Plants that handle radioactive material have rooms that nobody may enter while work goes on. We equip such rooms, one customer's site at a time. We need a remote-controlled vehicle with four gripper arms and three television cameras, driven from a console outside. For each site we choose the arms' lengths and the hands' shapes, so these must change without a new machine.

One pair of arms works high on vessels while the other works low in front. The high pair must also turn aside while the low pair stays ahead. Nobody can go in to pick up a dropped load or a fallen machine. If power fails, every axis and grip must hold, and no command may tip it. Nothing may run along the outside of the arms to snag, and the tether mustn't be dragged.

We want a works cost below €400,000 each, with at most €10,000 of special tooling. The maker is a builder of special machinery that cuts, forms, machines, welds and paints metal and prints plastics. It buys castings, forgings, mouldings, heat treatment, plating, electronics and drives from regular suppliers.

| Target | Value |
|---|---|
| Yearly volume | 3 |
| Load on each arm, held straight out | 11 kg |
| Reach of each arm | at least 1.5 m |
| High pair works at | 4 m above the floor |
| Low pair works at | 1 m above the floor |
| Both pairs reach ahead of the chassis | at least 1.5 m |
| High pair turns aside | 90° each way |
| Chassis floor space, booms or masts apart | 2.4 x 1.3 m |
| Mass | at most 2.5 t |
| Travel | at least 2.5 km/h |
| Ramps, driving and parked | 1 in 20 |
| Existing tether | triaxial, 12.7 mm, 61 m; 480 V, 8 A, commands, two pictures, sound |
| On-board supply | 24 V DC |

# The design

**Two places at once, from a small floor**

An arm's load is only 108 N, but it hangs at the end of a long arm, 4 m up, over a chassis that must fit 2.4 x 1.3 m. So weight times lever sizes the axes, and tipping sizes the vehicle.

One boom with all four arms would be cheapest, but it can't point two ways at once. I use two jointed booms, each with a head plate that carries two arms. The tall one stands on a turret amidships and slews ±170°. The short one stands in a bracket at the nose and swings ±45°. The tall links measure 2,151 and 1,665 mm between pivots, the short ones 1,541 and 831 mm. With the tall inner link at 86° and the outer one 55° above the level, the upper shoulders stand at 885 + 2,098 + 1,494 + 30 - 55 = 4,452 mm.

Outriggers would steady this, but they would leave the allowed floor space and have to be drawn in before every move. Instead, the chassis floor is a 40 mm steel plate, and the 175 kg battery sits at the rear. A load-moment limiter cuts any move that would add to the tipping moment once that reaches two thirds of the restoring moment.

**What moves the booms**

I estimate 8.7 kN m at the tall boom's foot. The worm gearmotor that I use for slewing gives 300 x 60/17 = 1,059 N m at the turret, an eighth of that. Bought hydraulic cylinders do the heavy lifting, and their valves hold when power fails. Each needed torque below is an estimate, to be tested:

- Tall lift: two 63 mm cylinders at 6 MPa push 37.4 kN on 304 mm, 11.4 kN m against 8.7.
- Tall knee: 60.1 kN on 74 mm, 4.4 kN m against 3.6.
- Short lift: 40.1 kN on 187 mm, 7.5 kN m against 5.5.
- Short knee: 45.7 kN on 62 mm, 2.8 kN m against 2.7.
- Head tilts: 48.5 kN on 39 mm, 1.9 kN m against 1.4.

Slewing on a 1 in 20 slope takes at most 8.7 x 0.05 = 0.44 kN m plus drag, so the gearmotor suits both upright axes. Each boom stands on a ball slewing ring. The short boom's ring sees about 5.4 kN m against a static rating of 20.

The outer links are 60 x 60 x 5 mm box bars, gripped between tapering 8 mm plates. Where the tall plates end, the head's 131 kg on 605 mm and its own 1.4 kN m make 2.2 kN m. On 17,500 mm³ that is about 125 MPa, which S355 carries easily.

**Keeping the arms light**

Everything on an arm is lifted again by the boom. A strain-wave servo strong enough for an elbow weighs 6.5 kg. A vane actuator of 80 mm diameter weighs 1.7 kg and gives 289 N m at 21 MPa. On the longest arm, the payload asks 11 x 9.81 x 1.59 = 172 N m of the first elbow, and the arm's own weight brings that to an estimated 255. So all thirteen elbows, on arms and camera stalks, are one bought unit. The servo stays at the shoulder, where it rolls the arm with 280 N m, also against about 255. A 25 mm cylinder nods the shoulder: 7.9 kN on 57 mm, 450 N m against 350.

Two smaller crossed vanes swing the wrist, with 69 N m each. With tongs, the payload takes 11 x 9.81 x 0.508 = 55 N m, and with the hand's weight I reckon 62. A 20 mm cylinder on the jaws would leave 333 N at each tong's tip. At a friction of 0.2 the two faces would hold 133 N, against the load's 108 N. That is too little for a load nobody can fetch, so the cylinder has a 25 mm bore, and the faces hold (25² - 8²) / (20² - 8²) x 133 = 222 N. At the relief valve's 23 MPa it pulls 10.1 kN. The hardened 6 mm dowel that holds its barrel then sees 180 MPa in shear. Each finger's heel sees an estimated 520 MPa in bending, so the fingers are 42CrMo4 tempered to a yield of at least 750.

Tubes of 45 mm come in four lengths and join the elbows by shrunk and pinned shanks, so the site's arm length is a choice of tubes. They are tempered 42CrMo4, chromed. The root tube sees 350 N m on 2,475 mm³ where its shank ends, 141 MPa. Claw, tongs and short-jawed gripper share one flange with four M4 screws. The three cameras stand on stalks of the same tubes and elbows, two at the lower head and one at the upper. Worm drives roll them, with 100 N m against about 86.

**Lines that must not snag or twist**

One cable and two 5 mm hoses run inside each limb. Swivels in the elbow actuators keep each line within one link, so none bends at an elbow. Rotary unions pass the oil at the slew and at each limb's root, and there only cables twist, in the unions' hollows. A slack loop in the turret drum feeds the tall boom's lift. The tether winds on a powered reel aboard, so it is laid down and not dragged.

The tether brings 480 x 8 = 3.8 kW. Drive and pump together draw 240 A at 24 V, 5.8 kW, so a charger floats a 240 Ah battery.

**Driving with a light rear axle**

A bought transaxle turns the 400 mm tyres at 1,700 / 40 = 42.5 rpm, 3.2 km/h. At 2.5 t the ramp asks 1.2 kN and rolling about 0.5; the drive gives 480 / 0.2 = 2.4 kN. With both booms stretched out ahead, I estimate only 195 kg on the rear axle. Its grip is then about 1.3 kN, too near the ramp's 1.2 for a brake on that axle alone. The front hubs therefore have spring-applied brakes, 2 x 450 / 0.2 = 4.5 kN. Travel stops when the rear axle carries less than 400 kg. The steering cylinder turns the knuckles with 400 N m, and one brake dragging alone asks 236.

**Three a year**

The tooling limit leaves no room for a set of patterns and dies, so frames and links are cut plate and sawn box section, welded. Chassis plate is S235, booms are S355, and the head frames are 6061 for weight. Welding pulls plates about, so the booms' pivot bosses are bored or reamed afterwards. Forks, yokes and palms are turned and milled from 7075. Housing, camera cases and hose guards are bent sheet, and the two junction covers are printed nylon. Cylinders, rings, unions, actuators and the transaxle are bought.

The frame is welded round its two shelves, which are screwed in as spacers. Running gear and valves go in, then the deck, with both rings, turret and nose bracket already on it. The slew motors, slew union and power pack go in from below, and come out the same way for service. Booms and heads follow by crane. Each limb is then built from root to tip, and the housing closes last.

**Check against the brief**

- Load of 11 kg: to be tested. The tongs hold it twice over by the sum above, but wrists, shoulder rolls and the short knee have only about a tenth or less in hand. Their loads must be summed from the pieces' weights, and any unit that falls short enlarged.
- Arm reach: met, 1.71 m from the plate on the shortest arm.
- High work: met, 4.45 m.
- Low work: met. Shoulders at 1.9 m reach down to 1 m.
- Reach ahead: long enough, but not shown under load. The lower plate alone can stand 1.9 m ahead of the nose lamps; the upper arms reach 2.3 m ahead of them at full height. Whether the limiter allows both at once must be worked out.
- Turning aside: met, 170°.
- Floor space: met, 2.07 x 1.14 m over lamps, fairlead and hub caps, and 1.27 m wide with the wheels fully steered.
- Mass: to be weighed. I budget 2.0 t, and the sum of pieces comes to about 2.25.
- Speed: met, 3.2 km/h.
- Ramp: met by the sums above, within the travel cut-out. At 400 kg the rear tyres grip with 1.3 x 400 / 195 = 2.7 kN, against 1.7.
- Tether, 24 V and three a year: met.
- Nothing outside the arms: met. Behind the lower head plate, hose loops would hang some 65 mm below the edge when an arm is bent far up, and behind the upper one some 40 mm. A sheet trough under each shoulder, 20 mm deeper than the loops, catches them.
- Holding without power, and not tipping: to be tested. Brakes and worms hold their axes. Oil leaking past vanes and pistons can let booms, heads, shoulders, elbows, wrists and grips slacken behind shut valves, so the suppliers must state it, or these need brakes. Tipping must also be worked out for a braked stop down the ramp.
- Cost and tooling: not costed; quotes must be summed against both limits. One elbow unit throughout, bought cylinders and untooled plate serve it.
- Radiation: not shown. The buyer must state the dose; seals, electronics and the limbs' PTFE cables, which it embrittles early, must be chosen for it.
- Other lengths and hands: met when built, by four tubes and three hands. That a shrunk tube comes off again needs a trial.

Some weak spots stay open, and others are cured. Far out to one side the machine is near tipping, so the limiter shortens its reach there; what is left must be worked out and put to the buyer. Turned over the housing, the tall boom must stay above about 51°, or its lift cylinders meet the lid's edge. So with the turret past 120° either way, the limiter cuts lowering at 55°, and with the boom under 55° it cuts slewing past 120°. A resolver that misreads would turn a boom on until lines tear. Welded 40 mm pegs therefore stop the turret at 173° and the nose bracket at 47°. At its gearmotor's peak of 1.6 kN m, the bracket presses on its peg with 1,600 / 0.148 = 10.8 kN, under 40 MPa in the seam. The lower right camera stalk can meet an arm, which must then be moved aside. On the left, less than 30° more bend at the arm's first elbow would bring its third against the camera's lens, so the driver must first roll that arm 22° outward. Only the driver prevents either collision yet: the vanes and shoulder cylinders need position sensors, and the controls an interlock. With 20 mm ribs, the welded aluminium head frames would reach an estimated 66 MPa of the roughly 90 left beside a seam, too close for a loaded head high up. The ribs are 25 mm thick, which brings it to 66 x (20 / 25)² = 42 MPa. With the hose guards, that adds 7 kg to the lower head, 1.26 m from the short knee, or 0.09 kN m. The knee keeps only about 0.1 kN m in hand. The ratings of unions, brakes and vane actuators still need their suppliers' word.

**Not yet fit to hold a load overhead**

The suppliers' word on those ratings is still to come, and load, holding and tipping are still to be tested. All of these, and the open points above, hold up its release.

design.py (build123d, millimetres) builds the pieces and their assembly, and ends with product, the parts list, where each made piece names the folder of its shop programs. Its other words: bodies: what moves as one, the first standing still; joins: how the copies of a body hold; joints: a tree, each at 0 in the pose drawn; loops: pins that close a linkage; couples: gears, screws, belts and cables; rolls: how it runs on the floor; cables: drawn only; order: each copy with the way it comes from, and how far; show: about six seconds of the product at work; along: threaded on before the wire is fixed; yearly: how many are made in a year; spec: the ratings, loads, sizes and flows of such a product; drives: what moves each axis; tools: tool points with their payload. Part 1 of 5:

FILE: design.py
"""Twin-boom Mobot: a remote handler with four gripper arms and three television cameras.

The vehicle faces -y. Boom, head and limb pieces have X along the link and Z along the hinge pin;
chassis pieces have X forward, Y to the left and Z up.
"""

import contextlib
import functools
import math
from collections import defaultdict, namedtuple

from build123d import *


# ---------------------------------------------------------------- sizes: vehicle
WHEELBASE, TRACK = 1400, 1010
TYRE_D, TYRE_W, BAND_T, RIM_D, RIM_BORE = 400, 120, 5, 190, 168
WHEEL_WEB, WHEEL_PILOT, WHEEL_PCD = (10, 25), 60, 140  # the web's faces, outward from the tyre's middle
HUB_NOSE, HUB_CAP_D = 50, 164
BRAKE_D, BRAKE_SPAN, BRAKE_PORT_R = 160, (-57, -7), 66  # inside each front wheel's rim
BRAKE_DISC_D, BRAKE_DISC_SPAN, BRAKE_HOSE_HOLE = 140, (-34, -14), (480, 222)
AXLE_X, AXLE_Z = WHEELBASE / 2, TYRE_D / 2
BODY_HALF, NOSE_X, TAIL_X, NOSE_R, TAIL_R = 530, 950, -1020, 250, 70
SILL_Z, DECK_Z, DECK_T, SKIN = 235, 490, 15, 3
FRONT_ARCH_R, REAR_ARCH_R, NOSE_ARCH_ANGLE = 245, 220, 70
HOUSING_X, HOUSING_R, HOUSING_H = -490, 100, 600
RING_W, RING_T = 30, 10  # the housing's two frames
LAMP_D, LAMP_Z, NOSE_LAMP_Y, TAIL_LAMP_Y = 110, 400, 250, 420
FLOOR_Z, FLOOR_T, FLOOR_REAR, FRAME_FRONT, FRAME_REAR = 150, 40, -540, 890, -1000
FRAME_HALF, FRAME_T, AXLE_PAD_Z = 280, 20, 260
FLOOR_TOP, FRAME_TOP, RAIL_Y = FLOOR_Z + FLOOR_T, DECK_Z - DECK_T, FRAME_HALF - FRAME_T / 2
DECK_SCREWS_X = (-940, -480, -140, 330, 800)
KINGPIN_Y, KINGPIN_D, KINGPIN_SHANK, LUG_Z = 400, 40, (35, 60), (279, 400)
KNUCKLE, KNUCKLE_TOP, HUB_BOLT = (80, 70, 110), 258.6, 28
STEER_ARM, STEER_ARM_T, ACKERMANN, STEER_RANGE = 130, 15, 16, (-31, 40)  # of the left wheel: the inner one turns 40 degrees either way
STEER_BASE, STEER_ROD_Y, TIE_Z = (670, -228), 142, KNUCKLE_TOP - 0.5 - STEER_ARM_T
STEER_Z, STEER_EYE_W, STEER_SCREW_L = (FLOOR_TOP + TIE_Z) / 2, 24, 40
STEER_BOSS_D, STEER_BOSS_HOLE, STEER_GRIP = 40, 25, STEER_EYE_W + 0.4
TURRET_D, TURRET_Z, TURRET_H, TURRET_BASE_T, TURRET_LUG_T = 720, 535, 240, 20, 25
TURRET_WINDOW, TURRET_WINDOW_X = (110, 136, 20), -40  # length, width, corners
SLEW_PCD, SLEW_INNER_PCD, SLEW_BOLTS = 520, 440, 12
SLEW_STOP, SLEW_STOP_R, SWING_STOP_Y = (40, 30), 318, 200  # the pegs' diameter and height; how far they stand from the turret's and the bracket's axes
SWING_X, BRACKET_Z, BRACKET_BASE_T = 665, 492.3, 25
POST_D, POST_SEAT, POST_END, POST_BORE, POST_WELD = 80, 75, 70, 50, 10
KINGPOST_HEAD_D, KINGPOST_BEVEL, KINGPOST_MOUTH, KINGPOST_FLANGE_D, KINGPOST_PILOT_L = 160, 15, 8, 226, 6
SWING_RING, SWING_RING_STEP, SWING_PCD, SWING_INNER_PCD = (170, 310, 46), 6, 280, 200  # bore, outside, height
SLEW_UNION, SLEW_UNION_FLANGE, SLEW_UNION_PCD, SLEW_UNION_NECK = (100, 130, 18), (150, 12), 128, 10  # diameter, length, hollow
SLEW_UNION_PORT, SLEW_UNION_PITCH, SLEW_DOG, DOG_PLAY = -30, 17, (12, 8), 0.2  # the top port; the slot's width and depth
SHELF_Z, SHELF_X, SLEW_GEAR_Z = 340, (-75, 185), 375
SLEW_MODULE, SLEW_TEETH, SLEW_PINION_TEETH, SLEW_FACE, SLEW_MOTOR_ANGLE = 4, 60, 17, 40, 45
SLEW_CENTRES = SLEW_MODULE * (SLEW_TEETH + SLEW_PINION_TEETH) / 2
BATTERY_AT, REEL_AT, CHARGER_AT, MULTIPLEXER_AT = (-755, 285), (-755, -350), (-870, -65), (-705, -65)
RACK_AT, CONTACTOR_AT, DUCT_AT, PACK_AT, VALVES_AT = (-535, -65), (-622, 30), (-624, -120), (-370, 0), (300, 27)
LIMITER, LIMITER_AT = (160, 110, 70), (290, -400)
REEL_Z, FAIRLEAD_AT, STOP_AT, EARTH_AT = 240, (-350, 560), (0, 980), (-880, -203)
FAIRLEAD_BORE, FAIRLEAD_FLARE, FAIRLEAD_WALL = 16, 60, 4  # the flare is the radius that the tether bends over
DUCT, SLEEVE_D, TAIL_LAMP_HOLE, NOSE_LAMP_HOLE_Y = (60, 164, 17), 24, (-935, 390), 235
CARD, CARD_HOLES, CARD_Z = (200, 110), (188, 98), (200, 330, 460)

# ---------------------------------------------------------------- sizes: booms
FOOT_GAP, FOOT_CHEEK_T, FOOT_PIN_D, KNEE_PIN_D, SMALL_PIN_D = 184.6, 15, 40, 30, 25
FOOT_GRIP = FOOT_GAP + 2 * FOOT_CHEEK_T
END_PLAY, PIN_PLAY, PRESS, SQUARE_PRESS = 0.3, 0.05, 0.06, 0.03
Bush = namedtuple("Bush", "bore outside length flange_d flange_t")  # ISO 4379, type F; the length includes the flange
FOOT_BUSH, KNEE_BUSH, KINGPIN_BUSH = Bush(FOOT_PIN_D, 50, 40, 58, 5), Bush(KNEE_PIN_D, 38, 30, 44, 4), Bush(KINGPIN_D, 50, 30, 58, 5)
DOWEL_OVER, DOWEL_REAMER = 0.012, {5: 4.98, 6: 5.98, 8: 7.98, 12: 11.97, 16: 15.97}  # m6 pins are pressed into undersize holes
TALL_FOOT, TALL_LIFT_BASE = (-150, 885), (300, 815)  # forward of the wheelbase's middle, above the floor
TALL_KNEE, TALL_TRUNNION, TALL_KNEE_BASE = (2126, -326), (905, -255), (1330, -180)  # on the inner link
TALL_W, TALL_SIDE_T, TALL_BACK, TALL_FRONT, TALL_END = 180, 6, -68, (-315, -270), 2200
TALL_PIVOT, TALL_CRANK, TALL_TAPER = (1645, 255), (-166, 37), 1040  # on the outer link
SHORT_FOOT, SHORT_LIFT_BASE = (650, 615), (590, 815)
SHORT_KNEE, SHORT_LUG, SHORT_KNEE_BASE = (1531, -171), (717, 51), (560, -73)
SHORT_BOX, SHORT_SPAN = (120, 100, 5), (150, 1340)
SHORT_PIVOT, SHORT_CRANK, SHORT_TAPER = (825, 103), (-113, 65), 470
CHEEK_T, TAPER_T, STRIP_T = 10, 8, 5
BAR, BAR_WALL, BAR_LAP, BAR_STOP, HORN = 60, 5, 120, 50, 90
OUTER_W = BAR + 2 * TAPER_T

# hydraulic cylinders: bore, outside, rod, closed length between pins, stroke, barrel length, eye widths and bores
Ram = namedtuple("Ram", "bore outside rod closed stroke barrel base_w base_pin eye_w eye_pin")  # a boom's or head's stops are the ends of its cylinder's stroke
TALL_KNEE_RAM = Ram(80, 92, 36, 650, 305, 465, TALL_W - 2 * TALL_SIDE_T - 0.6, 25, BAR - 0.6, 25)
SHORT_LIFT_RAM = Ram(80, 92, 36, 515, 260, 435, FOOT_GAP - 0.6, 30, BAR - 0.6, 25)
SHORT_KNEE_RAM = Ram(70, 78, 32, 857, 235, 343, SHORT_BOX[1] - 2 * SHORT_BOX[2] - 0.6, 25, BAR - 0.6, 25)
TILT_RAM = Ram(70, 78, 28, 312, 160, 258, 79.4, 25, BAR - 0.6, 25)
STEER_RAM = Ram(40, 50, 20, 300, 165, 265, STEER_EYE_W, 16, STEER_EYE_W, 16)
BEND_RAM = Ram(25, 33, 12, 244, 122, 222, 30, 12, 15, 16)
LIFT_RAM = Ram(63, 73, 36, 550, 650, 770, TALL_W - 2 * TALL_SIDE_T - 0.6, 40, 112, 30)  # a pair on one trunnion
LIFT_MOUTH, LIFT_SPACING, LIFT_SOCKET = 500, 37.5, 9.5
TALL_RANGE = (30, 120)  # above the level; lower down, the link would meet the drum's rim

# ---------------------------------------------------------------- sizes: heads
LOWER_PLATE, UPPER_PLATE, PLATE_R = (940, 1056, 646), (1020, 1066, 530), 60  # top width, bottom width, height
FACE_T, RIB_T = 3, 25
PLATE_BACK = -FACE_T - RIB_T
HEAD_PIVOT, TILT_BASE, NECK_GAP, NECK_T = (-450, -30), (-60, 45), 80, 12
LOWER_ARMS, UPPER_ARMS = [(270, -140), (-270, -140)], [(270, -55), (-270, -55)]  # to the right, up
LOWER_STALKS, UPPER_STALKS = [(337, 198), (-337, 198)], [(0, 175)]
LOWER_JUNCTION, UPPER_JUNCTION = (0, 205), (350, 180)
HEAD_VALVES, HEAD_VALVES_Y = (170, 60, 90), -210
HOSE_GUARD, HOSE_GUARD_X, HOSE_GUARD_Y = (180, 270, 2), 210, (-155, -270, -200)  # width, depth, thickness; from the plate's middle; top, floor and lip from the arms' axes
JUNCTION, JUNCTION_HOLES, SPACER_L, BOARD_T = (190, 70), (150, 60), 5, 1.6
OUTLETS_X, VALVE_OUTLET_X, INLET_X, SOCKET_Y = (-75, -46, 46, 75), 22, -14, -16  # the junction board's sockets
CARD_SOCKETS = {"supply": (80, -38), "commands": (80, 22), "loads": (-10, -36)}

# ---------------------------------------------------------------- sizes: limbs
TUBE_D, TUBE_WALL, TUBE_LENGTHS = 45, 2, (220, 310, 370, 430)
SOCKET_D, SHANK_L, SHANK_PRESS, SHANK_BORE, CROSS_PIN_D, CROSS_PIN_X = 41.5, 50, 0.04, 28, 8, 25  # tubes are shrunk on their shanks, and pinned
TRUNNION_X, TRUNNION_D, BEND_RANGE, LUG_T, ROOT_START = -20, 16, 45, 15, 2
CRADLE, CRADLE_CHEEK_T, CRANK, ANCHOR = (144, 120, 10), 12, 85, (-72, 305)
ROLL_DRIVE, ROLL_FACE, ROLL_PILOT, ROLL_PCD = (142, 130, 35), -52, 100, 128  # diameter, length, hollow
ROLL_FLANGE_D, ROLL_FLANGE_L, ROLL_FLANGE_PCD = 90, 6, 72
LIMB_UNION, LIMB_UNION_FLANGE, LIMB_UNION_PCD, LIMB_UNION_PORTS = (44, 48, 5.5), (72, 6), 60, (18, 36)  # diameter, length, hollow
LIMB_DOG, UNION_STEM_D, UNION_NOSE_L = (6, 3.5), 16, 12  # the slot's width and depth
COLLAR_D, COLLAR_L, COLLAR_AT = 104, 44, -104  # from the tube's end
# single-vane actuators: radii of chamber and hub, the vane's width, walls, the square in the hub, the tail's shoulder and length, degrees a second, degrees each way
Vane = namedtuple("Vane", "chamber hub width wall lid square shoulder tail speed span")
VANES = {"Elbow": Vane(34, 16, 34, 6, 8, 16, -58, 90, 15, 90), "Wrist": Vane(20, 9, 23, 4, 5.5, 10, -46, 60, 20, 80)}
VANE_OVERRUN, EAR_PLAY = 2, 0.2  # degrees from the range's end to the stop
OUTLET_T, OUTLET_REACH = 3, 3.5  # the rotor's outlet arm: how far it stands beyond each lid, and beyond the drum
FORK_D, FORK_NOSE, FORK_THROAT, FORK_SHOULDER = 74, -20, 44, 58
BOOT_WALL, BOOT_LIP = 2, 6
BOOT_SECTIONS = ((0, 48, 0.5), (35, 45.5, 0.17), (65, 39, 0.03), (85, 31.5, 0), (98, 25, 0))  # along the tube, radius, share of the bend by which it leans
YOKE_D, YOKE_NOSE, YOKE_THROAT, YOKE_END = 56, -22, 31, 104
ROLL_HEAD, ROLL_TAIL, FLANGE_D, FLANGE_L, FLANGE_PCD = (52, 22.5), -60, 34, 28, 22  # the wrist's roll gearmotor, from the yoke's end
PALM_D, PALM_HEAD_D, PALM_BORE, PALM_L, PALM_WEB = 44, 72, 32, 100, 5
GRIPPER_D, GRIPPER_BACK, GRIPPER_FLATS = 92, -26, 60
FINGER_PIVOT, FINGER_T, FINGER_OPEN, CROSS_PIN_Y = (88, 27), 15, 32, 7
JAW_RAM, JAW_RAM_SPAN, JAW_PIN_X = (25, 8), (11, 62), 22  # bore and rod
Hand = namedtuple("Hand", "palm finger reach pin")
CLAW, TONGS, GRIPPER = Hand("Palm", "Finger", 110, 40), Hand("Palm", "Tong finger", 150, 40), Hand("Gripper body", "Short jaw", 72, GRIPPER_FLATS)
CAMERA, CAMERA_AHEAD, LENS_Z, CASE_T, COVER_T = (320, 140, 165), -20, 42, 3, 1.5  # length, width, height
CAMERA_STEP = (30, 76)  # how far the front is set back under the brow, and how high
NECK_D, SHORT_NECK, LONG_NECK, NECK_START = 90, 165, 200, 41
CLEVIS_NOSE, CLEVIS_GAP, CLEVIS_FLATS = -28, TUBE_D + 1, 72

# ---------------------------------------------------------------- ratings
OVERLOAD, SEALS = 1.35, 0.9  # a motor driver's limit; what a vane or a small piston passes on
PRESSURE, TALL_PRESSURE, SHORT_PRESSURE, STEER_PRESSURE = (15, 16), (6, 8), (10, 11), (5, 6)  # MPa at work and at the relief: knees and tilts, each lift, steering
LIMB_PRESSURE = (21, 23)
PAYLOAD = 11

# ---------------------------------------------------------------- the pose, in degrees
TALL_LIFT, TALL_BEND, TALL_TILT = 86, -57.5, -17.5
SHORT_LIFT, SHORT_BEND, SHORT_TILT = 54, -44.5, -5.5
# arms: tubes from root to wrist; shoulder bend, roll; elbows; wrist swings, roll; the hand, and each finger's opening
ARM_POSES = {
    "upper right": ((430, 430, 220), (-6, 3), (-30, 30), (9, -40, -30), GRIPPER, 14),
    "upper left": ((430, 370, 220), (-1, -78), (20, -25), (2, -2, -45), TONGS, 2),
    "lower right": ((370, 370, 220), (-7, 71), (-10, 50), (2, -29, -36), CLAW, 26),
    "lower left": ((370, 310, 220, 220), (-1, -18), (20, -25, 30), (-2, -66, 33), TONGS, 8),
}
# stalks: tubes; root roll; elbows; the tilt hinge's clocking on its tube, tilt, pan; neck
STALK_POSES = {
    "upper": ((220, 430, 220), 90, (-25, 10), (90, -40, 161), LONG_NECK),
    "lower right": ((310, 430), 9, (50,), (0, -15, 4), SHORT_NECK),
    "lower left": ((310, 220), 27, (20,), (0, 23, 13), SHORT_NECK),
}
BOOM_ASIDE = {"slew": 90}
CLEAR_FIRST = {"tall lift": {**BOOM_ASIDE, "tall knee": 40}, "tall knee": BOOM_ASIDE, "short lift": BOOM_ASIDE,
               "lower left elbow 1": {"lower left shoulder roll": -22}}  # outward, past the left camera's lens

# ---------------------------------------------------------------- features that many pieces share
PITCH = {3: 0.5, 4: 0.7, 5: 0.8, 6: 1, 8: 1.25, 10: 1.5, 12: 1.75, 16: 2, 20: 2.5}
CLEAR = {3: 3.4, 4: 4.5, 5: 5.5, 6: 6.6, 8: 9, 10: 11, 12: 13.5, 16: 17.5}
TAP_DRILL = {3: 2.5, 4: 3.3, 5: 4.2, 6: 5, 8: 6.8, 10: 8.5, 12: 10.2, 16: 14, 20: 17.5}
REAM_STOCK = 0.3
SINK = 2.24  # head of ISO 10642, in thread diameters
PX, NX, PY, NY, PZ, NZ = (1, 0, 0), (-1, 0, 0), (0, 1, 0), (0, -1, 0), (0, 0, 1), (0, 0, -1)
BOTH = (1, -1)
LOW = (Align.CENTER, Align.CENTER, Align.MIN)

Bore = namedtuple("Bore", "at along d depth kind blind sink", defaults=("drilled", False, 0))
BORES = {}  # each piece's drilled, reamed and tapped holes
TURNED = {}  # each turned piece's axis, and its outside and bore as (place along the axis, radius)


def clear(at, along, thread, depth):
    return Bore(at, along, CLEAR[thread], depth)


def sunk(at, along, thread, depth):
    return Bore(at, along, CLEAR[thread], depth, sink=round(SINK * thread, 2))


def tapped(at, along, thread, depth, blind=True):
    return Bore(at, along, thread, depth, "tapped", blind)


def reamed(at, along, d, depth):
    return Bore(at, along, d, depth, "reamed")


def pilot_depth(bore):
    """How deep the tap drill goes at its full diameter."""
    return bore.depth + 3 * PITCH[bore.d] * bore.blind


def polar(r, angle, centre=(0, 0)):
    return centre[0] + r * math.cos(math.radians(angle)), centre[1] + r * math.sin(math.radians(angle))


def circle_of(pcd, count, first=0):
    return [polar(pcd / 2, first + k * 360 / count) for k in range(count)]


def corners_of(length, width, centre=(0, 0)):
    return [(centre[0] + a * length / 2, centre[1] + b * width / 2) for a in BOTH for b in BOTH]


def radial(x, r, angle):
    """A point on a cylinder about X, at an angle from +Y toward +Z, and the way in from there."""
    return (x, *polar(r, angle)), (0, *polar(-1, angle))


def drill(bores):
    """Cuts holes into the part being built; threads are plain, at their major diameter."""
    tools = []
    for b in bores:
        steps = [(b.sink / 2, 0), (b.d / 2, (b.sink - b.d) / 2)] if b.sink else [(b.d / 2, 0)]
        steps.append((b.d / 2, b.depth - 0.5 * (b.blind and b.kind == "reamed")))
        if b.blind and b.kind == "reamed":
            steps += [((b.d - REAM_STOCK) / 2, b.depth - 0.5), ((b.d - REAM_STOCK) / 2, b.depth)]
        if b.blind and b.kind == "tapped":
            steps += [(TAP_DRILL[b.d] / 2, b.depth), (TAP_DRILL[b.d] / 2, pilot_depth(b))]
        steps.append((0, steps[-1][1] + 0.6 * steps[-1][0] * b.blind))
        section = Face(Wire.make_polygon([(0, 0, 0), *((r, 0, z) for r, z in steps)]))
        tools.append(Plane(b.at, z_dir=b.along).location * Solid.revolve(section, 360, Axis.Z))
    add(tools, mode=Mode.SUBTRACT)


def rounded(corners):
    """A face from its corners; a third number rounds that corner."""
    with BuildSketch(mode=Mode.PRIVATE) as sketch:
        add(Face(Wire.make_polygon([c[:2] for c in corners])))
        for x, y, r in (c for c in corners if len(c) == 3):
            fillet(sketch.vertices().sort_by_distance((x, y, 0))[0], r)
    return sketch.sketch


def belt(circles):
    """The face inside a band laid anticlockwise round circles (x, y, r); r = 0 is a corner, r < 0 a hollow."""
    runs = []
    for a, b in zip(circles, circles[1:] + circles[:1]):
        side = math.degrees(math.atan2(b[1] - a[1], b[0] - a[0]) - math.acos((a[2] - b[2]) / math.dist(a[:2], b[:2])))
        runs.append((polar(a[2], side, a), polar(b[2], side, b), side))
    edges = []
    for (start, end, side), (after, _, next_side), c in zip(runs, runs[1:] + runs[:1], circles[1:] + circles[:1]):
        edges.append(Edge.make_line(start, end))
        if c[2]:
            sweep = (next_side - side) % 360 if c[2] > 0 else -((side - next_side) % 360)
            edges.append(Edge.make_three_point_arc(end, polar(c[2], side + sweep / 2, c), after))
    return Face(Wire(edges))


def chain(points):
    """Edges through (a, b) points; a third number is the radius of the arc that ends there, negative for clockwise."""
    edges = []
    for p, q in zip(points, points[1:]):
        start, end = Vector(*p[:2]), Vector(*q[:2])
        if len(q) == 3:
            chord = end - start
            rise = q[2] - math.copysign(math.sqrt(q[2] ** 2 - chord.length**2 / 4), q[2])
            edges.append(Edge.make_three_point_arc(start, (start + end) / 2 + Vector(chord.Y, -chord.X).normalized() * rise, end))
        elif (end - start).length > 1e-6:
            edges.append(Edge.make_line(start, end))
    return edges


def turn(axis, outside, bore=(), arc=360):
    """Revolves an outside and a bore, both listed in rising order along the axis, into the part being built."""
    bore = bore or [(outside[0][0], 0), (outside[-1][0], 0)]
    section = Face(Wire(chain([bore[0], *outside, bore[-1][:2]]) + chain(bore)))
    if axis == "Z":
        section = Plane.ZX.location * section
    revolve(section, Axis.Z if axis == "Z" else Axis.X, arc)


def plate(outline, thickness, bores=(), windows=()):
    """A flat piece on z = 0."""
    with BuildPart() as part:
        extrude(outline, thickness, PZ)
        for window in windows:
            extrude(window, thickness, PZ, mode=Mode.SUBTRACT)
        if bores:
            drill(bores)
    return part.part


def window(x0, y0, x1, y1, r):
    return rounded([(x0, y0, r), (x1, y0, r), (x1, y1, r), (x0, y1, r)])


def disc(d, at=(0, 0)):
    return Face(Wire.make_circle(d / 2, Plane((*at, 0))))


def lathe_piece(name):
    """A piece that is turned and then drilled."""
    with BuildPart() as part:
        turn(*TURNED[name])
        if name in BORES:
            drill(BORES[name])
    return part.part


def ring(bore, outside, length):
    """A bush, washer or bearing ring on z = 0."""
    with BuildPart() as part:
        Cylinder(outside / 2, length, align=LOW)
        Cylinder(bore / 2, length, align=LOW, mode=Mode.SUBTRACT)
    return part.part


def flanged_bush(bush):
    """Its flange lies below z = 0."""
    with BuildPart() as part:
        with Locations((0, 0, -bush.flange_t)):
            Cylinder(bush.flange_d / 2, bush.flange_t, align=LOW)
            Cylinder((bush.outside + PRESS) / 2, bush.length, align=LOW)
            Cylinder(bush.bore / 2, bush.length, align=LOW, mode=Mode.SUBTRACT)
    return part.part


def half_tooth(module, teeth, r, shift=0.0, backlash=0.0, flank=20):
    """Half the angle, in degrees, that an involute tooth covers at radius r."""
    pressure, pitch_r = math.radians(flank), module * teeth / 2
    at_r = math.acos(min(pitch_r * math.cos(pressure) / r, 1))
    thickness = module * (math.pi / 2 + 2 * shift * math.tan(pressure)) - backlash
    return math.degrees(thickness / 2 / pitch_r + math.tan(pressure) - pressure - math.tan(at_r) + at_r)


BACKLASH = 0.06  # in modules, on each gear


def tooth_gaps(module, teeth, numbers):
    """The gaps that a hob leaves; gap 0 lies on +X."""
    pitch_r, half_pitch = module * teeth / 2, 180 / teeth
    root, heel, top = pitch_r - 1.25 * module, pitch_r - module, pitch_r + 1.2 * module
    foot = max(pitch_r * math.cos(math.radians(20)), heel)
    wide = lambda r: half_pitch - half_tooth(module, teeth, r, backlash=BACKLASH * module)
    floor = math.degrees(0.2 * module / root)
    edges = []
    for s in BOTH:
        flank = [polar(r, s * wide(r)) for r in (foot, pitch_r + 0.1 * module, top)]
        fillet_end = flank[0] if foot == heel else polar(heel, s * math.degrees(0.54 * module / heel))
        edges += [Edge.make_three_point_arc(*flank), *chain([fillet_end, flank[0]]), Edge.make_tangent_arc(polar(root, s * floor), (0, s), fillet_end)]
    edges += [Edge.make_line(*(polar(r, s * a) for s in BOTH)) for r, a in ((root, floor), (top, wide(top)))]
    gap = Face(Wire(edges))
    return [gap.rotate(Axis.Z, k * 360 / teeth) for k in numbers]


def hob(module, teeth, width, numbers=None):
    """Cuts spur teeth from z = 0 up into the part being built."""
    add([Solid.extrude(gap, (0, 0, width)) for gap in tooth_gaps(module, teeth, numbers or range(teeth))], mode=Mode.SUBTRACT)


def screw(kind, d, length):
    """A standard screw: the head bears on z = 0 and the shank points to -z."""
    with BuildPart() as part:
        tip = [(-length, 0.4 * d), (-length + 0.1 * d, d / 2)]
        if kind == "ISO4762":
            head = {3: 5.5, 4: 7, 5: 8.5, 6: 10, 8: 13, 10: 16, 12: 18}[d] / 2
            turn("Z", [*tip, (0, d / 2), (0, head), (0.9 * d, head), (d, head - 0.1 * d)])
            top, key = d, 0.8 * d
        elif kind == "ISO7380":
            head, top = {3: (2.85, 1.65), 4: (3.8, 2.2), 5: (4.75, 2.75), 6: (5.25, 3.3), 8: (7, 4.4)}[d]
            turn("Z", [*tip, (0, d / 2), (0, head), (0.15 * top, head), (top, 0.4 * d, -head)])
            key = 0.62 * d
        elif kind == "ISO10642":
            turn("Z", [*tip, (-(SINK - 1) * d / 2, d / 2), (0, SINK * d / 2)])
            top, key = 0, 0.62 * d
        else:
            turn("Z", [*tip, (0, d / 2)])
            top, key = 0, d / 2
        with BuildSketch(Plane.XY.offset(top)):
            RegularPolygon(key / 2, 6, major_radius=False)
        extrude(amount=-0.4 * d, mode=Mode.SUBTRACT)
    return part.part


def dowel(d, length):
    r = (d + DOWEL_OVER) / 2
    with BuildPart() as part:
        turn("Z", [(0, r - 0.6), (0.6, r), (length - 0.6, r), (length, r - 0.6)])
    return part.part


def retaining_ring(groove_d, thickness, width, lug):
    """DIN 471, as it sits in its groove."""
    r = groove_d / 2
    with BuildPart() as part:
        with BuildSketch():
            with Locations((-0.2 * width, 0)):
                Circle(r + 0.8 * width)
            with Locations((r + 0.45 * lug, 0)):
                RectangleRounded(1.1 * lug, 2.2 * lug, lug / 3)
                Rectangle(2 * lug, 0.45 * lug, mode=Mode.SUBTRACT)
            Circle(r + 0.01, mode=Mode.SUBTRACT)
            with Locations(*((r + lug / 2, s * 0.66 * lug) for s in BOTH)):
                Circle(lug / 5, mode=Mode.SUBTRACT)
        extrude(amount=thickness)
    return part.part


def grommet(hole, bore, wall):
    with BuildPart() as part:
        turn("Z", [(-1.5, hole / 2 - 0.3), (0, hole / 2 + 0.6), (0, hole / 2), (wall, hole / 2), (wall, hole / 2 + 2), (wall + 1.5, hole / 2 + 1)], [(-1.5, bore / 2), (wall + 1.5, bore / 2)])
    return part.part


def cable_way(size, more=0):
    length, width, r = size
    return window(-length / 2 - more, -width / 2 - more, length / 2 + more, width / 2 + more, r + more)


def edge_trim(size, wall):
    with BuildPart() as part:
        extrude(cable_way(size), wall, PZ)
        extrude(Pos(0, 0, wall) * cable_way(size, 2), 1.5, PZ)
        extrude(cable_way(size, 0.6), 1.5, NZ)
        extrude(cable_way(size, -2), 2 * wall, PZ, both=True, mode=Mode.SUBTRACT)
    return part.part


def key(length, width, height):
    with BuildPart() as part:
        with BuildSketch():
            SlotOverall(length, width)
        extrude(amount=height)
    return part.part


def dog_slot(end, width, depth):
    """A slot across the end of the part being built, in which a rotary union's dog is driven; end is a plane whose Z points into the part."""
    with Locations(end):
        Box(100, width, depth, align=LOW, mode=Mode.SUBTRACT)


def gear_blank(module, teeth, width, bore, hub_d=0, hub_l=0):
    r = module * (teeth + 2) / 2
    hub = [(width, hub_d / 2), (width + hub_l, hub_d / 2)] if hub_l else []
    return "Z", [(0, r), (width, r), *hub], [(0, bore / 2), (width + hub_l - 0.5, bore / 2), (width + hub_l, bore / 2 + 0.5)]


def keyway(width, to, length):
    with Locations((to / 2, 0, 0)):
        Box(to, width, length, align=LOW, mode=Mode.SUBTRACT)


# ---------------------------------------------------------------- pieces: tubes and vane actuators
def cross_hole(x, across, angle=90):
    """For the pin through a tube and the shank in it."""
    return reamed(*radial(x, across / 2, angle), DOWEL_REAMER[CROSS_PIN_D], across)


def shank(shoulder, way=1):
    """The outline of a shank that enters a tube, with its lead-in."""
    r = (SOCKET_D + SHANK_PRESS) / 2
    return [(shoulder, r), (shoulder + way * (SHANK_L - 2), r), (shoulder + way * SHANK_L, r - 0.6)][::way]


for length in TUBE_LENGTHS:
    socket = [(0, SOCKET_D / 2 + 0.3), (0.5, SOCKET_D / 2), (SHANK_L, SOCKET_D / 2), (SHANK_L + 2, TUBE_D / 2 - TUBE_WALL)]
    TURNED[f"Tube {length}"] = ("X", [(0, TUBE_D / 2), (length, TUBE_D / 2)], socket + [(length - x, r) for x, r in socket[::-1]])
    BORES[f"Tube {length}"] = [cross_hole(x, TUBE_D) for x in (CROSS_PIN_X, length - CROSS_PIN_X)]


def make_tube_220():
    return lathe_piece("Tube 220")


def make_tube_310():
    return lathe_piece("Tube 310")


def make_tube_370():
    return lathe_piece("Tube 370")


def make_tube_430():
    return lathe_piece("Tube 430")


def ear_gap(vane):
    return vane.width + 2 * (vane.lid + OUTLET_T + EAR_PLAY)


def outlet_face(vane):
    return vane.chamber + vane.wall + OUTLET_REACH


def vane_torque(vane, mpa):
    """N m: pressure times the oil that a radian takes."""
    return SEALS * mpa * vane.width * (vane.chamber**2 - vane.hub**2) / 2 / 1000


def vane_case(vane):
    """A drum about Z, its abutment toward the tail; the abutment's faces are the joint's stops. The tail holds the valves, and passes oil and wires on to swivels in the lids"""
    r, half, edge, collar = vane.chamber + vane.wall, vane.width / 2 + vane.lid, vane.lid - 3, vane.shoulder + 8
    stop = vane.span + VANE_OVERRUN
    apex = (-vane.hub / 4 / math.sin(math.radians(stop)), 0)
    abutment = rounded([apex, polar(r, stop, apex), (-r, r), (-r, -r), polar(r, -stop, apex)])
    with BuildPart() as part:
        turn("Z", [(-half, r - edge), (edge - half, r), (half - edge, r), (half, r - edge)])
        turn("X", [(vane.shoulder - vane.tail, 18), (vane.shoulder - SHANK_L, 18), *shank(vane.shoulder, -1), (vane.shoulder, TUBE_D / 2), (collar, TUBE_D / 2)])
        with Locations((collar / 2, 0, 0)):
            Box(-collar, vane.hub + 16, 28)
        with BuildSketch():
            Circle(vane.chamber)
            add(abutment, mode=Mode.SUBTRACT)
        extrude(amount=vane.width / 2, both=True, mode=Mode.SUBTRACT)
        Cylinder(vane.hub, 2 * half, mode=Mode.SUBTRACT)
        with Locations(*(Pos(vane.shoulder - CROSS_PIN_X, 0) * Rot(a, 0, 0) for a in (0, 90))):
            Cylinder((CROSS_PIN_D + 2 * DOWEL_OVER) / 2, TUBE_D, mode=Mode.SUBTRACT)
    return part.part


def vane_rotor(vane):
    """Oil and wires pass through its hub into an outlet arm, which straddles the drum and turns with the fork, so that no line bends at the joint"""
    case_w, length, hub_r, outward = vane.width + 2 * vane.lid, ear_gap(vane) - 2 * EAR_PLAY, vane.hub - PIN_PLAY, (Align.MIN, Align.CENTER, Align.CENTER)
    with BuildPart() as blade:
        Cylinder(vane.chamber - 0.1, vane.width - 0.2)
        Box(vane.chamber, vane.hub / 2, vane.width, align=outward, mode=Mode.INTERSECT)
    with BuildPart() as part:
        Box(outlet_face(vane), 2 * vane.hub - 2, length, align=outward)
        Cylinder(vane.chamber + vane.wall + EAR_PLAY, case_w + 2 * EAR_PLAY, mode=Mode.SUBTRACT)
        Cylinder(hub_r, length)
        add(blade.part)
        Box(vane.square, vane.square, length, mode=Mode.SUBTRACT)
    return part.part


def square_pin(side, length):
    with BuildPart() as part:
        Box(side + SQUARE_PRESS, side + SQUARE_PRESS, length)
        chamfer(part.edges().filter_by(Plane.XY), 0.5)
    return part.part


def ears(vane, throat, gap=None):
    """Slots the part being built for a vane actuator, and broaches both ears for the pin."""
    with Locations((throat, 0, 0)):
        Box(100, 100, gap or ear_gap(vane), align=(Align.MAX, Align.CENTER, Align.CENTER), mode=Mode.SUBTRACT)
    Box(vane.square, vane.square, 100, mode=Mode.SUBTRACT)


# ---------------------------------------------------------------- pieces: shoulder
CRADLE_SCREWS, SPINDLE_SCREWS, SPINDLE_FACE = circle_of(ROLL_PCD, 4, 45), circle_of(ROLL_FLANGE_PCD, 4, 45), ROLL_FACE + ROLL_FLANGE_L
LUG_INNER = CRADLE[0] / 2 + CRADLE_CHEEK_T + END_PLAY
BORES["Cradle plate"] = [reamed((0, 0, CRADLE[2]), NZ, ROLL_PILOT, CRADLE[2]), *(clear((*p, CRADLE[2]), NZ, 8, CRADLE[2]) for p in CRADLE_SCREWS)]
BORES["Cradle cheek"] = [reamed((0, 0, CRADLE_CHEEK_T), NZ, DOWEL_REAMER[TRUNNION_D], CRADLE_CHEEK_T), tapped((-CRANK, 0, CRADLE_CHEEK_T), NZ, 12, CRADLE_CHEEK_T, False)]


def make_cradle_plate():
    return plate(window(-CRADLE[0] / 2, -CRADLE[1] / 2, CRADLE[0] / 2, CRADLE[1] / 2, 12), CRADLE[2], BORES["Cradle plate"])


def make_cradle_cheek():
    """Both cheeks have the crank, so that one cradle serves left and right."""
    middle = ROLL_FACE + CRADLE[2] / 2
    return plate(belt([(0, 0, 15), (middle, 22, 12), (-CRANK, 0, 16), (middle, -22, 12)]), CRADLE_CHEEK_T, BORES["Cradle cheek"])


ROLL_BACK, LIMB_UNION_SCREWS = ROLL_FACE - ROLL_DRIVE[1], circle_of(LIMB_UNION_PCD, 3)
BORES["Roll drive"] = [*(tapped((ROLL_FACE, y, z), NX, 8, 13) for y, z in CRADLE_SCREWS), *(tapped((ROLL_BACK, y, z), PX, 4, 9) for y, z in LIMB_UNION_SCREWS)]
BORES["Roll flange"] = [tapped((SPINDLE_FACE, y, z), NX, 8, 13) for y, z in SPINDLE_SCREWS]


def make_roll_drive():
    """From the back: driver, brake, motor, strain-wave gear, cross-roller bearing."""
    r, hollow, race = ROLL_DRIVE[0] / 2, ROLL_DRIVE[2] / 2, ROLL_FLANGE_D / 2 + PIN_PLAY
    with BuildPart() as part:
        turn("X", [(ROLL_BACK, r - 12), (ROLL_BACK + 5, r - 7), (ROLL_FACE - 22, r - 7), (ROLL_FACE - 22, r), (ROLL_FACE, r), (ROLL_FACE, (ROLL_PILOT - PIN_PLAY) / 2), (ROLL_FACE + 4, (ROLL_PILOT - PIN_PLAY) / 2)],
             [(ROLL_BACK, hollow), (ROLL_FACE - 20, hollow), (ROLL_FACE - 20, race + 5), (ROLL_FACE - 10, race + 5), (ROLL_FACE - 10, race), (ROLL_FACE + 4, race)])
        drill(BORES["Roll drive"])
    return part.part


def make_roll_flange():
    r, hollow = ROLL_FLANGE_D / 2, ROLL_DRIVE[2] / 2
    with BuildPart() as part:
        turn("X", [(ROLL_FACE - 19.9, r + 5), (ROLL_FACE - 10.1, r + 5), (ROLL_FACE - 10.1, r), (SPINDLE_FACE, r)], [(ROLL_FACE - 19.9, hollow), (SPINDLE_FACE, hollow)])
        drill(BORES["Roll flange"])
    return part.part


SPINDLE_SHOULDER, SPINDLE_PILOT = ROOT_START - TRUNNION_X, (ROLL_DRIVE[2] - PIN_PLAY) / 2
TURNED["Roll spindle"] = ("X", [(SPINDLE_FACE - 4, SPINDLE_PILOT - 0.5), (SPINDLE_FACE - 3.5, SPINDLE_PILOT), (SPINDLE_FACE, SPINDLE_PILOT), (SPINDLE_FACE, ROLL_FLANGE_D / 2), (SPINDLE_FACE + 10, ROLL_FLANGE_D / 2),
                                (SPINDLE_FACE + 10, TUBE_D / 2 + 4), (SPINDLE_FACE + 14, TUBE_D / 2, 4), (SPINDLE_SHOULDER, TUBE_D / 2), *shank(SPINDLE_SHOULDER)],
                          [(SPINDLE_FACE - 4, SHANK_BORE / 2), (SPINDLE_SHOULDER + SHANK_L, SHANK_BORE / 2)])
BORES["Roll spindle"] = [*(clear((SPINDLE_FACE + 10, y, z), NX, 8, 10) for y, z in SPINDLE_SCREWS), cross_hole(SPINDLE_SHOULDER + CROSS_PIN_X, SOCKET_D + 1)]


def slotted_spindle(name):
    with BuildPart() as part:
        add(lathe_piece(name))
        dog_slot(Plane.YZ.offset(TURNED[name][1][0][0]), *LIMB_DOG)
    return part.part


def make_roll_spindle():
    return slotted_spindle("Roll spindle")


LUG_FRONT, LUG_FOOT, OPENING = -FACE_T - TRUNNION_X, PLATE_BACK - TRUNNION_X, (2 * (LUG_INNER + LUG_T), 212)
BORES["Shoulder lug"] = [reamed((0, 0, LUG_T), NZ, TRUNNION_D + 4, LUG_T)]
BORES["Shoulder bracket"] = BORES["Shoulder lug"] + [reamed((*ANCHOR, LUG_T), NZ, DOWEL_REAMER[BEND_RAM.base_pin], LUG_T)]


def make_shoulder_lug():
    """Stands in the ribs' opening, so that the arm swings about a point close behind the face and its slot is short."""
    return plate(rounded([(LUG_FRONT, -45), (LUG_FRONT, 45), (LUG_FOOT, 45, 5), (-22, 15, 12), (-22, -15, 12), (LUG_FOOT, -45, 5)]), LUG_T, BORES["Shoulder lug"])


def make_shoulder_bracket():
    """The inner lug, which runs up the ribs to the cylinder's anchor."""
    x, y = ANCHOR
    outline = [(LUG_FRONT, -45), (LUG_FRONT, 45), (LUG_FOOT, 45), (LUG_FOOT, y + 5), (x - 15, y + 18, 14), (x - 15, y - 15, 14), (x + 28, y - 15, 6), (-34, 110, 40), (-34, 0, 20), (LUG_FOOT, -45, 5)]
    return plate(rounded(outline), LUG_T, BORES["Shoulder bracket"])


def make_shoulder_barrel():
    """Its base is a clevis."""
    with BuildPart() as part:
        add(barrel(BEND_RAM))
        Box(44, 40, LUG_T + 0.4, mode=Mode.SUBTRACT)
    return part.part


def make_shoulder_rod():
    return rod(BEND_RAM)


TURNED["Collar"] = ("X", [(0, COLLAR_D / 2 - 18), (18, COLLAR_D / 2, -18), (COLLAR_L - 18, COLLAR_D / 2), (COLLAR_L, COLLAR_D / 2 - 18, -18)],
                    [(0, TUBE_D / 2 + 0.6), (0.5, TUBE_D / 2 + 0.1), (COLLAR_L - 0.5, TUBE_D / 2 + 0.1), (COLLAR_L, TUBE_D / 2 + 0.6)])
BORES["Collar"] = [tapped(*radial(COLLAR_L / 2, COLLAR_D / 2, 90), 8, 31, False)]


def make_collar():
    """A fender behind each arm's first elbow: it meets the edge of a hatch before the boot does."""
    return lathe_piece("Collar")


# ---------------------------------------------------------------- pieces: elbow
TURNED["Elbow fork"] = ("X", [(FORK_NOSE, FORK_D / 2 - 4), (FORK_NOSE + 4, FORK_D / 2), (FORK_THROAT + 6, FORK_D / 2), (FORK_SHOULDER, FORK_D / 2 - 10), *shank(FORK_SHOULDER)],
                        [(FORK_NOSE, SHANK_BORE / 2 + 5), (FORK_THROAT + 2, SHANK_BORE / 2 + 5), (FORK_SHOULDER - 2, SHANK_BORE / 2), (FORK_SHOULDER + SHANK_L, SHANK_BORE / 2)])
BORES["Elbow fork"] = [cross_hole(FORK_SHOULDER + CROSS_PIN_X, SOCKET_D + 1)]


def make_elbow_fork():
    """Its flared bore takes the hoses and the cable from the rotor's outlet arm"""
    with BuildPart() as part:
        add(lathe_piece("Elbow fork"))
        ears(VANES["Elbow"], FORK_THROAT)
    return part.part

def boot(bend):
    """A one-piece oval gaiter, as it lies on an elbow that is bent so far; a bead at each end grips the tube."""
    def stations(sections):
        near = [(Pos(-x, 0) * Rot(0, 0, lean * bend), r) for x, r, lean in sections[::-1]]
        return near + [(Rot(0, 0, bend) * Pos(x, 0) * Rot(0, 0, -lean * bend), r) for x, r, lean in sections[1:]]

    end, lip = BOOT_SECTIONS[-1][:2]
    hollow = [(x, r - BOOT_WALL, lean) for x, r, lean in BOOT_SECTIONS[:-1]] + [(end - BOOT_LIP, lip + 1, 0)]
    with BuildPart() as part:
        for sections, mode in ((BOOT_SECTIONS, Mode.ADD), (hollow, Mode.SUBTRACT)):
            loft([at * Plane.YZ.location * disc(2 * r) for at, r in stations(sections)], mode=mode)
        with Locations(*(Rot(0, 0, a) * Pos(end, 0) * Rot(0, 90, 0) for a in (180, bend))):
            Cylinder(TUBE_D / 2, 4 * BOOT_LIP, mode=Mode.SUBTRACT)
    return part.part


# ---------------------------------------------------------------- pieces: wrist and hands
YOKE_SOCKET = [(YOKE_THROAT - 1, 0), (YOKE_THROAT - 1, SOCKET_D / 2), (YOKE_END - 0.5, SOCKET_D / 2), (YOKE_END, SOCKET_D / 2 + 0.5)]
TURNED["Yoke"] = TURNED["Hand yoke"] = ("X", [(YOKE_NOSE, YOKE_D / 2 - 6), (YOKE_NOSE + 6, YOKE_D / 2, -6), (YOKE_END - 1.5, YOKE_D / 2), (YOKE_END, YOKE_D / 2 - 1.5)], [(YOKE_NOSE, 0), *YOKE_SOCKET])
BORES["Yoke"] = [cross_hole(YOKE_END - CROSS_PIN_X, YOKE_D)]
BORES["Hand yoke"] = [sunk(*radial(YOKE_END - CROSS_PIN_X, YOKE_D / 2, 90), 5, 9)]


def yoke(name):
    with BuildPart() as part:
        add(lathe_piece(name))
        ears(VANES["Wrist"], YOKE_THROAT)
    return part.part


def make_yoke():
    return yoke("Yoke")


def make_hand_yoke():
    return yoke("Hand yoke")


FLANGE_SCREWS = circle_of(FLANGE_PCD, 4, 45)
BORES["Roll gearmotor"] = [tapped(*radial(-CROSS_PIN_X, (SOCKET_D + SHANK_PRESS) / 2, 90), 5, 6)]
BORES["Roll output"] = [tapped((FLANGE_L, y, z), NX, 4, 9) for y, z in FLANGE_SCREWS]


def make_roll_gearmotor():
    """Gear and bearing lie in its head; motor, brake and rotary union in its tail"""
    (head, nose), race = ROLL_HEAD, FLANGE_D / 2 + 0.03
    with BuildPart() as part:
        turn("X", [(ROLL_TAIL, 18), (-SHANK_L, 18), *shank(0, -1), (0, head / 2), (nose - 2, head / 2), (nose, head / 2 - 2)], [(ROLL_TAIL, 0), (12, 0), (12, 20.05), (18, 20.05), (18, race), (nose, race)])
        drill(BORES["Roll gearmotor"])
    return part.part


def make_roll_output():
    with BuildPart() as part:
        turn("X", [(12.1, 20), (17.9, 20), (17.9, FLANGE_D / 2 - 0.02), (FLANGE_L, FLANGE_D / 2 - 0.02)])
        drill(BORES["Roll output"])
    return part.part


PALM_HEAD, PALM_SLOT, PALM_SLOT_END, PALM_FLATS_END = FINGER_PIVOT[0] - 12, FINGER_T + 0.4, FINGER_PIVOT[0] - 20, FINGER_PIVOT[0] - 26
PALM_INSIDE = [(-5, FLANGE_D / 2), (0, FLANGE_D / 2), (0, 6), (PALM_WEB, 6), (PALM_WEB, PALM_BORE / 2), (PALM_L, PALM_BORE / 2)]
TURNED["Palm"] = ("X", [(-5, PALM_D / 2 - 1), (-4, PALM_D / 2), (PALM_FLATS_END, PALM_D / 2), (PALM_HEAD, PALM_HEAD_D / 2), (PALM_L - 3, PALM_HEAD_D / 2), (PALM_L, PALM_HEAD_D / 2 - 3)], PALM_INSIDE)
TURNED["Gripper body"] = ("X", [(GRIPPER_BACK, GRIPPER_D / 2 - 14), (GRIPPER_BACK + 14, GRIPPER_D / 2, -14), (PALM_L - 4, GRIPPER_D / 2), (PALM_L, GRIPPER_D / 2 - 4)],
                          [(GRIPPER_BACK, ROLL_HEAD[0] / 2 + 1), (-5, ROLL_HEAD[0] / 2 + 1), *PALM_INSIDE])
PALM_FLATS = {"Palm": PALM_D, "Gripper body": GRIPPER_FLATS}
for name, across in (("Palm", PALM_D), ("Gripper body", GRIPPER_D)):
    BORES[name] = [
        *(clear((0, y, z), PX, 4, PALM_WEB) for y, z in FLANGE_SCREWS),
        *(reamed((JAW_PIN_X, 0, s * across / 2), (0, 0, -s), DOWEL_REAMER[6], across / 2) for s in BOTH),
        *(reamed((FINGER_PIVOT[0], s * FINGER_PIVOT[1], PALM_FLATS[name] / 2), NZ, DOWEL_REAMER[6], PALM_FLATS[name]) for s in BOTH),
    ]


def palm(name):
    with BuildPart() as part:
        turn(*TURNED[name])
        with Locations((PALM_SLOT_END, 0, 0)):
            Box(PALM_L, 2 * GRIPPER_D, PALM_SLOT, align=(Align.MIN, Align.CENTER, Align.CENTER), mode=Mode.SUBTRACT)
        with Locations(*((PALM_FLATS_END, 0, s * (PALM_FLATS[name] / 2 + 10)) for s in BOTH)):
            Box(PALM_L, 2 * GRIPPER_D, 20, align=(Align.MIN, Align.CENTER, Align.CENTER), mode=Mode.SUBTRACT)
        drill(BORES[name])
    return part.part


def make_palm():
    return palm("Palm")


def make_gripper_body():
    """Its skirt covers the roll gearmotor's head."""
    return palm("Gripper body")


JAW_LEVER = FINGER_PIVOT[1] - CROSS_PIN_Y
JAW_HALF_STROKE = JAW_LEVER * math.tan(math.radians(FINGER_OPEN / 2))
JAW_CHAMBER = (35, 55)


def make_jaw_barrel():
    (bore, rod_d), (back, front), (floor, gland) = JAW_RAM, JAW_RAM_SPAN, JAW_CHAMBER
    with BuildPart() as part:
        turn("X", [(back, PALM_BORE / 2 - 0.05), (front, PALM_BORE / 2 - 0.05)], [(back, 0), (floor, 0), (floor, bore / 2 + 0.03), (gland, bore / 2 + 0.03), (gland, rod_d / 2 + 0.03), (front, rod_d / 2 + 0.03)])
        with Locations((JAW_PIN_X, 0, 0)):
            Cylinder(3.03, PALM_BORE, mode=Mode.SUBTRACT)
    return part.part


def make_jaw_rod():
    """Its origin lies at the cross pins."""
    back, front = JAW_CHAMBER[0] + 0.1 + JAW_HALF_STROKE - FINGER_PIVOT[0], JAW_CHAMBER[1] - 0.1 - JAW_HALF_STROKE - FINGER_PIVOT[0]
    with BuildPart() as part:
        turn("X", [(back, JAW_RAM[0] / 2), (front, JAW_RAM[0] / 2), (front, JAW_RAM[1] / 2), (CROSSHEAD[1] - 0.5, JAW_RAM[1] / 2)])
    return part.part


CROSSHEAD, CROSSHEAD_FLAT = (-20, -12, 7, 31.8), 13  # back, slot floor, front, diameter
TURNED["Crosshead"] = ("X", [(CROSSHEAD[0], CROSSHEAD[3] / 2 - 0.6), (CROSSHEAD[0] + 0.6, CROSSHEAD[3] / 2), (CROSSHEAD[2], CROSSHEAD[3] / 2)])
BORES["Crosshead"] = [tapped((CROSSHEAD[0], 0, 0), PX, 8, CROSSHEAD[1] - CROSSHEAD[0], False), *(reamed((0, s * CROSS_PIN_Y, CROSSHEAD_FLAT), NZ, DOWEL_REAMER[5], 2 * CROSSHEAD_FLAT) for s in BOTH)]


def make_crosshead():
    with BuildPart() as part:
        turn(*TURNED["Crosshead"])
        with Locations((CROSSHEAD[1], 0, 0)):
            Box(40, 40, PALM_SLOT, align=(Align.MIN, Align.CENTER, Align.CENTER), mode=Mode.SUBTRACT)
        with Locations(*((CROSSHEAD[1], 0, s * (CROSSHEAD_FLAT + 5)) for s in BOTH)):
            Box(40, 40, 10, align=(Align.MIN, Align.CENTER, Align.CENTER), mode=Mode.SUBTRACT)
        drill(BORES["Crosshead"])
    return part.part


BORES.update({hand.finger: [reamed((0, 0, FINGER_T), NZ, 6.1, FINGER_T)] for hand in (CLAW, TONGS, GRIPPER)})
HEEL_SLOT = (5.2, 16, 23)  # width, from the pivot to its floor and to its mouth
GRIP_Y = 0.1 - FINGER_PIVOT[1]
FINGER_SHAPES = {  # the tip's back, the serrations, the inner edge from tip to pivot, and the outer edge from pivot to tip
    CLAW: ((GRIP_Y + 16, 8), 7, [(80, GRIP_Y + 16), (68, 10, 14), (30, 10, 14)], [(24, 27, 25), (78, 27, 25)]),
    TONGS: ((GRIP_Y + 8, 5), 5, [(130, -19, 6), (116, -11, 20)], [(6, 9, 12), (122, -1, 30)]),
    GRIPPER: ((GRIP_Y + 20, 6), 5, [(52, -17, 3), (20, -14, 4)], [(2, 15, 6), (58, 7, 12)]),
}


def finger_outline(hand):
    """Drawn shut, its pivot at the origin and its serrated face on the hand's middle."""
    back, count, inner, outer = FINGER_SHAPES[hand]
    teeth = [(hand.reach - 4 * k, GRIP_Y + 1.5 * (k % 2)) for k in range(count)]
    heel = [Vector(*p).rotate(Axis.Z, FINGER_OPEN / -2) for p in ((7, -9), (6.5, -HEEL_SLOT[2]), (-6.5, -HEEL_SLOT[2]), (-8.5, 5))]
    return rounded([(hand.reach, *back), *teeth, *inner, (14, -7, 4), *((p.X, p.Y) for p in heel[:-1]), (heel[-1].X, heel[-1].Y, 4), *outer])


def finger(hand):
    """A fork at the heel takes the cross pin."""
    slot = Rot(0, 0, -FINGER_OPEN / 2) * Pos(0, -HEEL_SLOT[1] - 5) * Rectangle(HEEL_SLOT[0], 10)
    return plate(finger_outline(hand), FINGER_T, BORES[hand.finger], [slot])


def make_finger():
    return finger(CLAW)


def make_tong_finger():
    return finger(TONGS)


def make_short_jaw():
    return finger(GRIPPER)


# ---------------------------------------------------------------- pieces: camera stalks
STALK_SCREWS, STALK_FLANGE_SCREWS, WORM_Y = corners_of(84, 84), circle_of(60, 4, 45), 56
STALK_DRIVE_L, STALK_HOLLOW, STALK_SPINDLE_BORE = 46, 20, 16
STALK_BACK = PLATE_BACK - STALK_DRIVE_L
BORES["Stalk gearmotor"] = [*(clear((PLATE_BACK - 10, y, z), PX, 6, 10) for y, z in STALK_SCREWS), *(tapped((STALK_BACK, y, z), PX, 4, 9) for y, z in LIMB_UNION_SCREWS)]
BORES["Stalk output"] = [tapped((PLATE_BACK, y, z), NX, 5, 12) for y, z in STALK_FLANGE_SCREWS]


def make_stalk_gearmotor():
    """A hollow worm drive that lies flat on the plate's back"""
    with BuildPart() as part:
        with BuildSketch(Plane.YZ.offset(PLATE_BACK)):
            RectangleRounded(100, 100, 8)
        extrude(amount=-10)
        with BuildSketch(Plane.YZ.offset(PLATE_BACK)):
            Circle(46)
        extrude(amount=-STALK_DRIVE_L)
        with Locations((PLATE_BACK - 28, WORM_Y, 0)):
            Cylinder(16, 64)
        with Locations((PLATE_BACK - 28, WORM_Y, -120)):
            Cylinder(17, 70, align=LOW)
            Cylinder(7, 100, align=LOW)
        for d, start, depth in ((72.1, 0, 18), (78.1, 18, 8), (STALK_HOLLOW, 26, 20)):
            with BuildSketch(Plane.YZ.offset(PLATE_BACK - start)):
                Circle(d / 2)
            extrude(amount=-depth, mode=Mode.SUBTRACT)
        drill(BORES["Stalk gearmotor"])
    return part.part


def make_stalk_output():
    with BuildPart() as part:
        turn("X", [(PLATE_BACK - 25.9, 39), (PLATE_BACK - 18.1, 39), (PLATE_BACK - 18.1, 36), (PLATE_BACK, 36)], [(PLATE_BACK - 25.9, STALK_HOLLOW / 2), (PLATE_BACK, STALK_HOLLOW / 2)])
        drill(BORES["Stalk output"])
    return part.part


TURNED["Stalk spindle"] = ("X", [(PLATE_BACK - 4, 9.5), (PLATE_BACK - 3.5, 9.98), (PLATE_BACK, 9.98), (PLATE_BACK, 35.5), (PLATE_BACK + 8, 35.5), (PLATE_BACK + 8, TUBE_D / 2), (ROOT_START, TUBE_D / 2), *shank(ROOT_START)],
                           [(PLATE_BACK - 4, STALK_SPINDLE_BORE / 2), (PLATE_BACK + 8, STALK_SPINDLE_BORE / 2), (PLATE_BACK + 8, SHANK_BORE / 2), (ROOT_START + SHANK_L, SHANK_BORE / 2)])
BORES["Stalk spindle"] = [*(clear((PLATE_BACK + 8, y, z), NX, 5, 8) for y, z in STALK_FLANGE_SCREWS), cross_hole(ROOT_START + CROSS_PIN_X, SOCKET_D + 1)]


def make_stalk_spindle():
    return slotted_spindle("Stalk spindle")


TURNED["Camera clevis"] = ("X", [(CLEVIS_NOSE, NECK_D / 2 - 12), (CLEVIS_NOSE + 12, NECK_D / 2, -12), (NECK_START - 1, NECK_D / 2), (NECK_START - 1, YOKE_D / 2), *TURNED["Yoke"][1][2:]], [(CLEVIS_NOSE, 0), *YOKE_SOCKET])
BORES["Camera clevis"] = BORES["Hand yoke"]


def make_camera_clevis():
    """The foot of a camera's neck: its ears straddle the stalk's end, and its stem holds the pan motor."""
    with BuildPart() as part:
        add(lathe_piece("Camera clevis"))
        ears(VANES["Wrist"], YOKE_THROAT, CLEVIS_GAP)
        with Locations(*((YOKE_THROAT, 0, s * (CLEVIS_FLATS / 2 + 10)) for s in BOTH)):
            Box(NECK_D, NECK_D, 20, align=(Align.MAX, Align.CENTER, Align.CENTER), mode=Mode.SUBTRACT)
    return part.part


NECK_SEAT, NECK_SCREWS = YOKE_END + FLANGE_L, circle_of(NECK_D - 10, 4, 45)
for name, length in (("Short neck", SHORT_NECK), ("Long neck", LONG_NECK)):
    skirt, cup = NECK_D / 2 - 3, NECK_D / 2 - 10
    TURNED[name] = ("X", [(NECK_START, NECK_D / 2), (length, NECK_D / 2)],
                    [(NECK_START, skirt), (NECK_SEAT - 5, skirt), (NECK_SEAT - 5, FLANGE_D / 2), (NECK_SEAT, FLANGE_D / 2), (NECK_SEAT, 6), (NECK_SEAT + 5, 6), (NECK_SEAT + 5, cup), (length, cup)])
    BORES[name] = [*(clear((NECK_SEAT + 5, y, z), NX, 4, 5) for y, z in FLANGE_SCREWS), *(tapped((length, y, z), NX, 5, 10) for y, z in NECK_SCREWS)]


def make_short_neck():
    return lathe_piece("Short neck")


def make_long_neck():
    return lathe_piece("Long neck")


def channel(width, height, thickness, radius, plane, length):
    """Extrudes a folded U, open upward, to both sides of a plane."""
    half, r = width / 2, radius + thickness
    section = rounded([(-half, height), (-half, 0, r), (half, 0, r), (half, height), (half - thickness, height), (half - thickness, thickness, radius), (thickness - half, thickness, radius), (thickness - half, height)])
    extrude(plane.location * section, length / 2, both=True)


CAMERA_BACK, CAMERA_BROW, CAMERA_CHIN = -CAMERA[0] / 2, CAMERA[0] / 2, CAMERA[0] / 2 - CAMERA_STEP[0]
CAMERA_INNER_W, CAMERA_LIP, CAMERA_RELIEF = CAMERA[1] - 2 * COVER_T, CAMERA_STEP[1] + 20, (3, 9)
FLOOR_MIDDLE, CAMERA_LIP_L, CAMERA_FOLD_L = (CAMERA_BACK + CAMERA_CHIN) / 2, CAMERA_CHIN - CAMERA_BACK - 2 * CASE_T - 1, CAMERA_CHIN - CAMERA_BACK - 24
COVER_H = CAMERA[2] - CAMERA_STEP[1]  # the cover laps over the lips and ends at the step
CAMERA_SCREWS = [((x, s * CAMERA_INNER_W / 2, CAMERA_LIP - 10), (0, -s, 0)) for x in (-125, 95) for s in BOTH]
VIDICON_SCREWS, GROMMET_D = [(x, 0) for x in (-110, 80)], 10
BORES["Camera base"] = [
    *(clear((x - CAMERA_AHEAD, y, CASE_T), NZ, 5, CASE_T) for x, y in NECK_SCREWS),
    *(clear((x, y, 0), PZ, 6, CASE_T) for x, y in VIDICON_SCREWS),
    *(tapped(*s, 3, CASE_T, False) for s in CAMERA_SCREWS),
    Bore((-CAMERA_AHEAD, 0, CASE_T), NZ, GROMMET_D, CASE_T),
]
CAMERA_END_W, CAMERA_END_H, LENS_HOLE = CAMERA_INNER_W - 0.6, CAMERA[2] - COVER_T - 1, 30
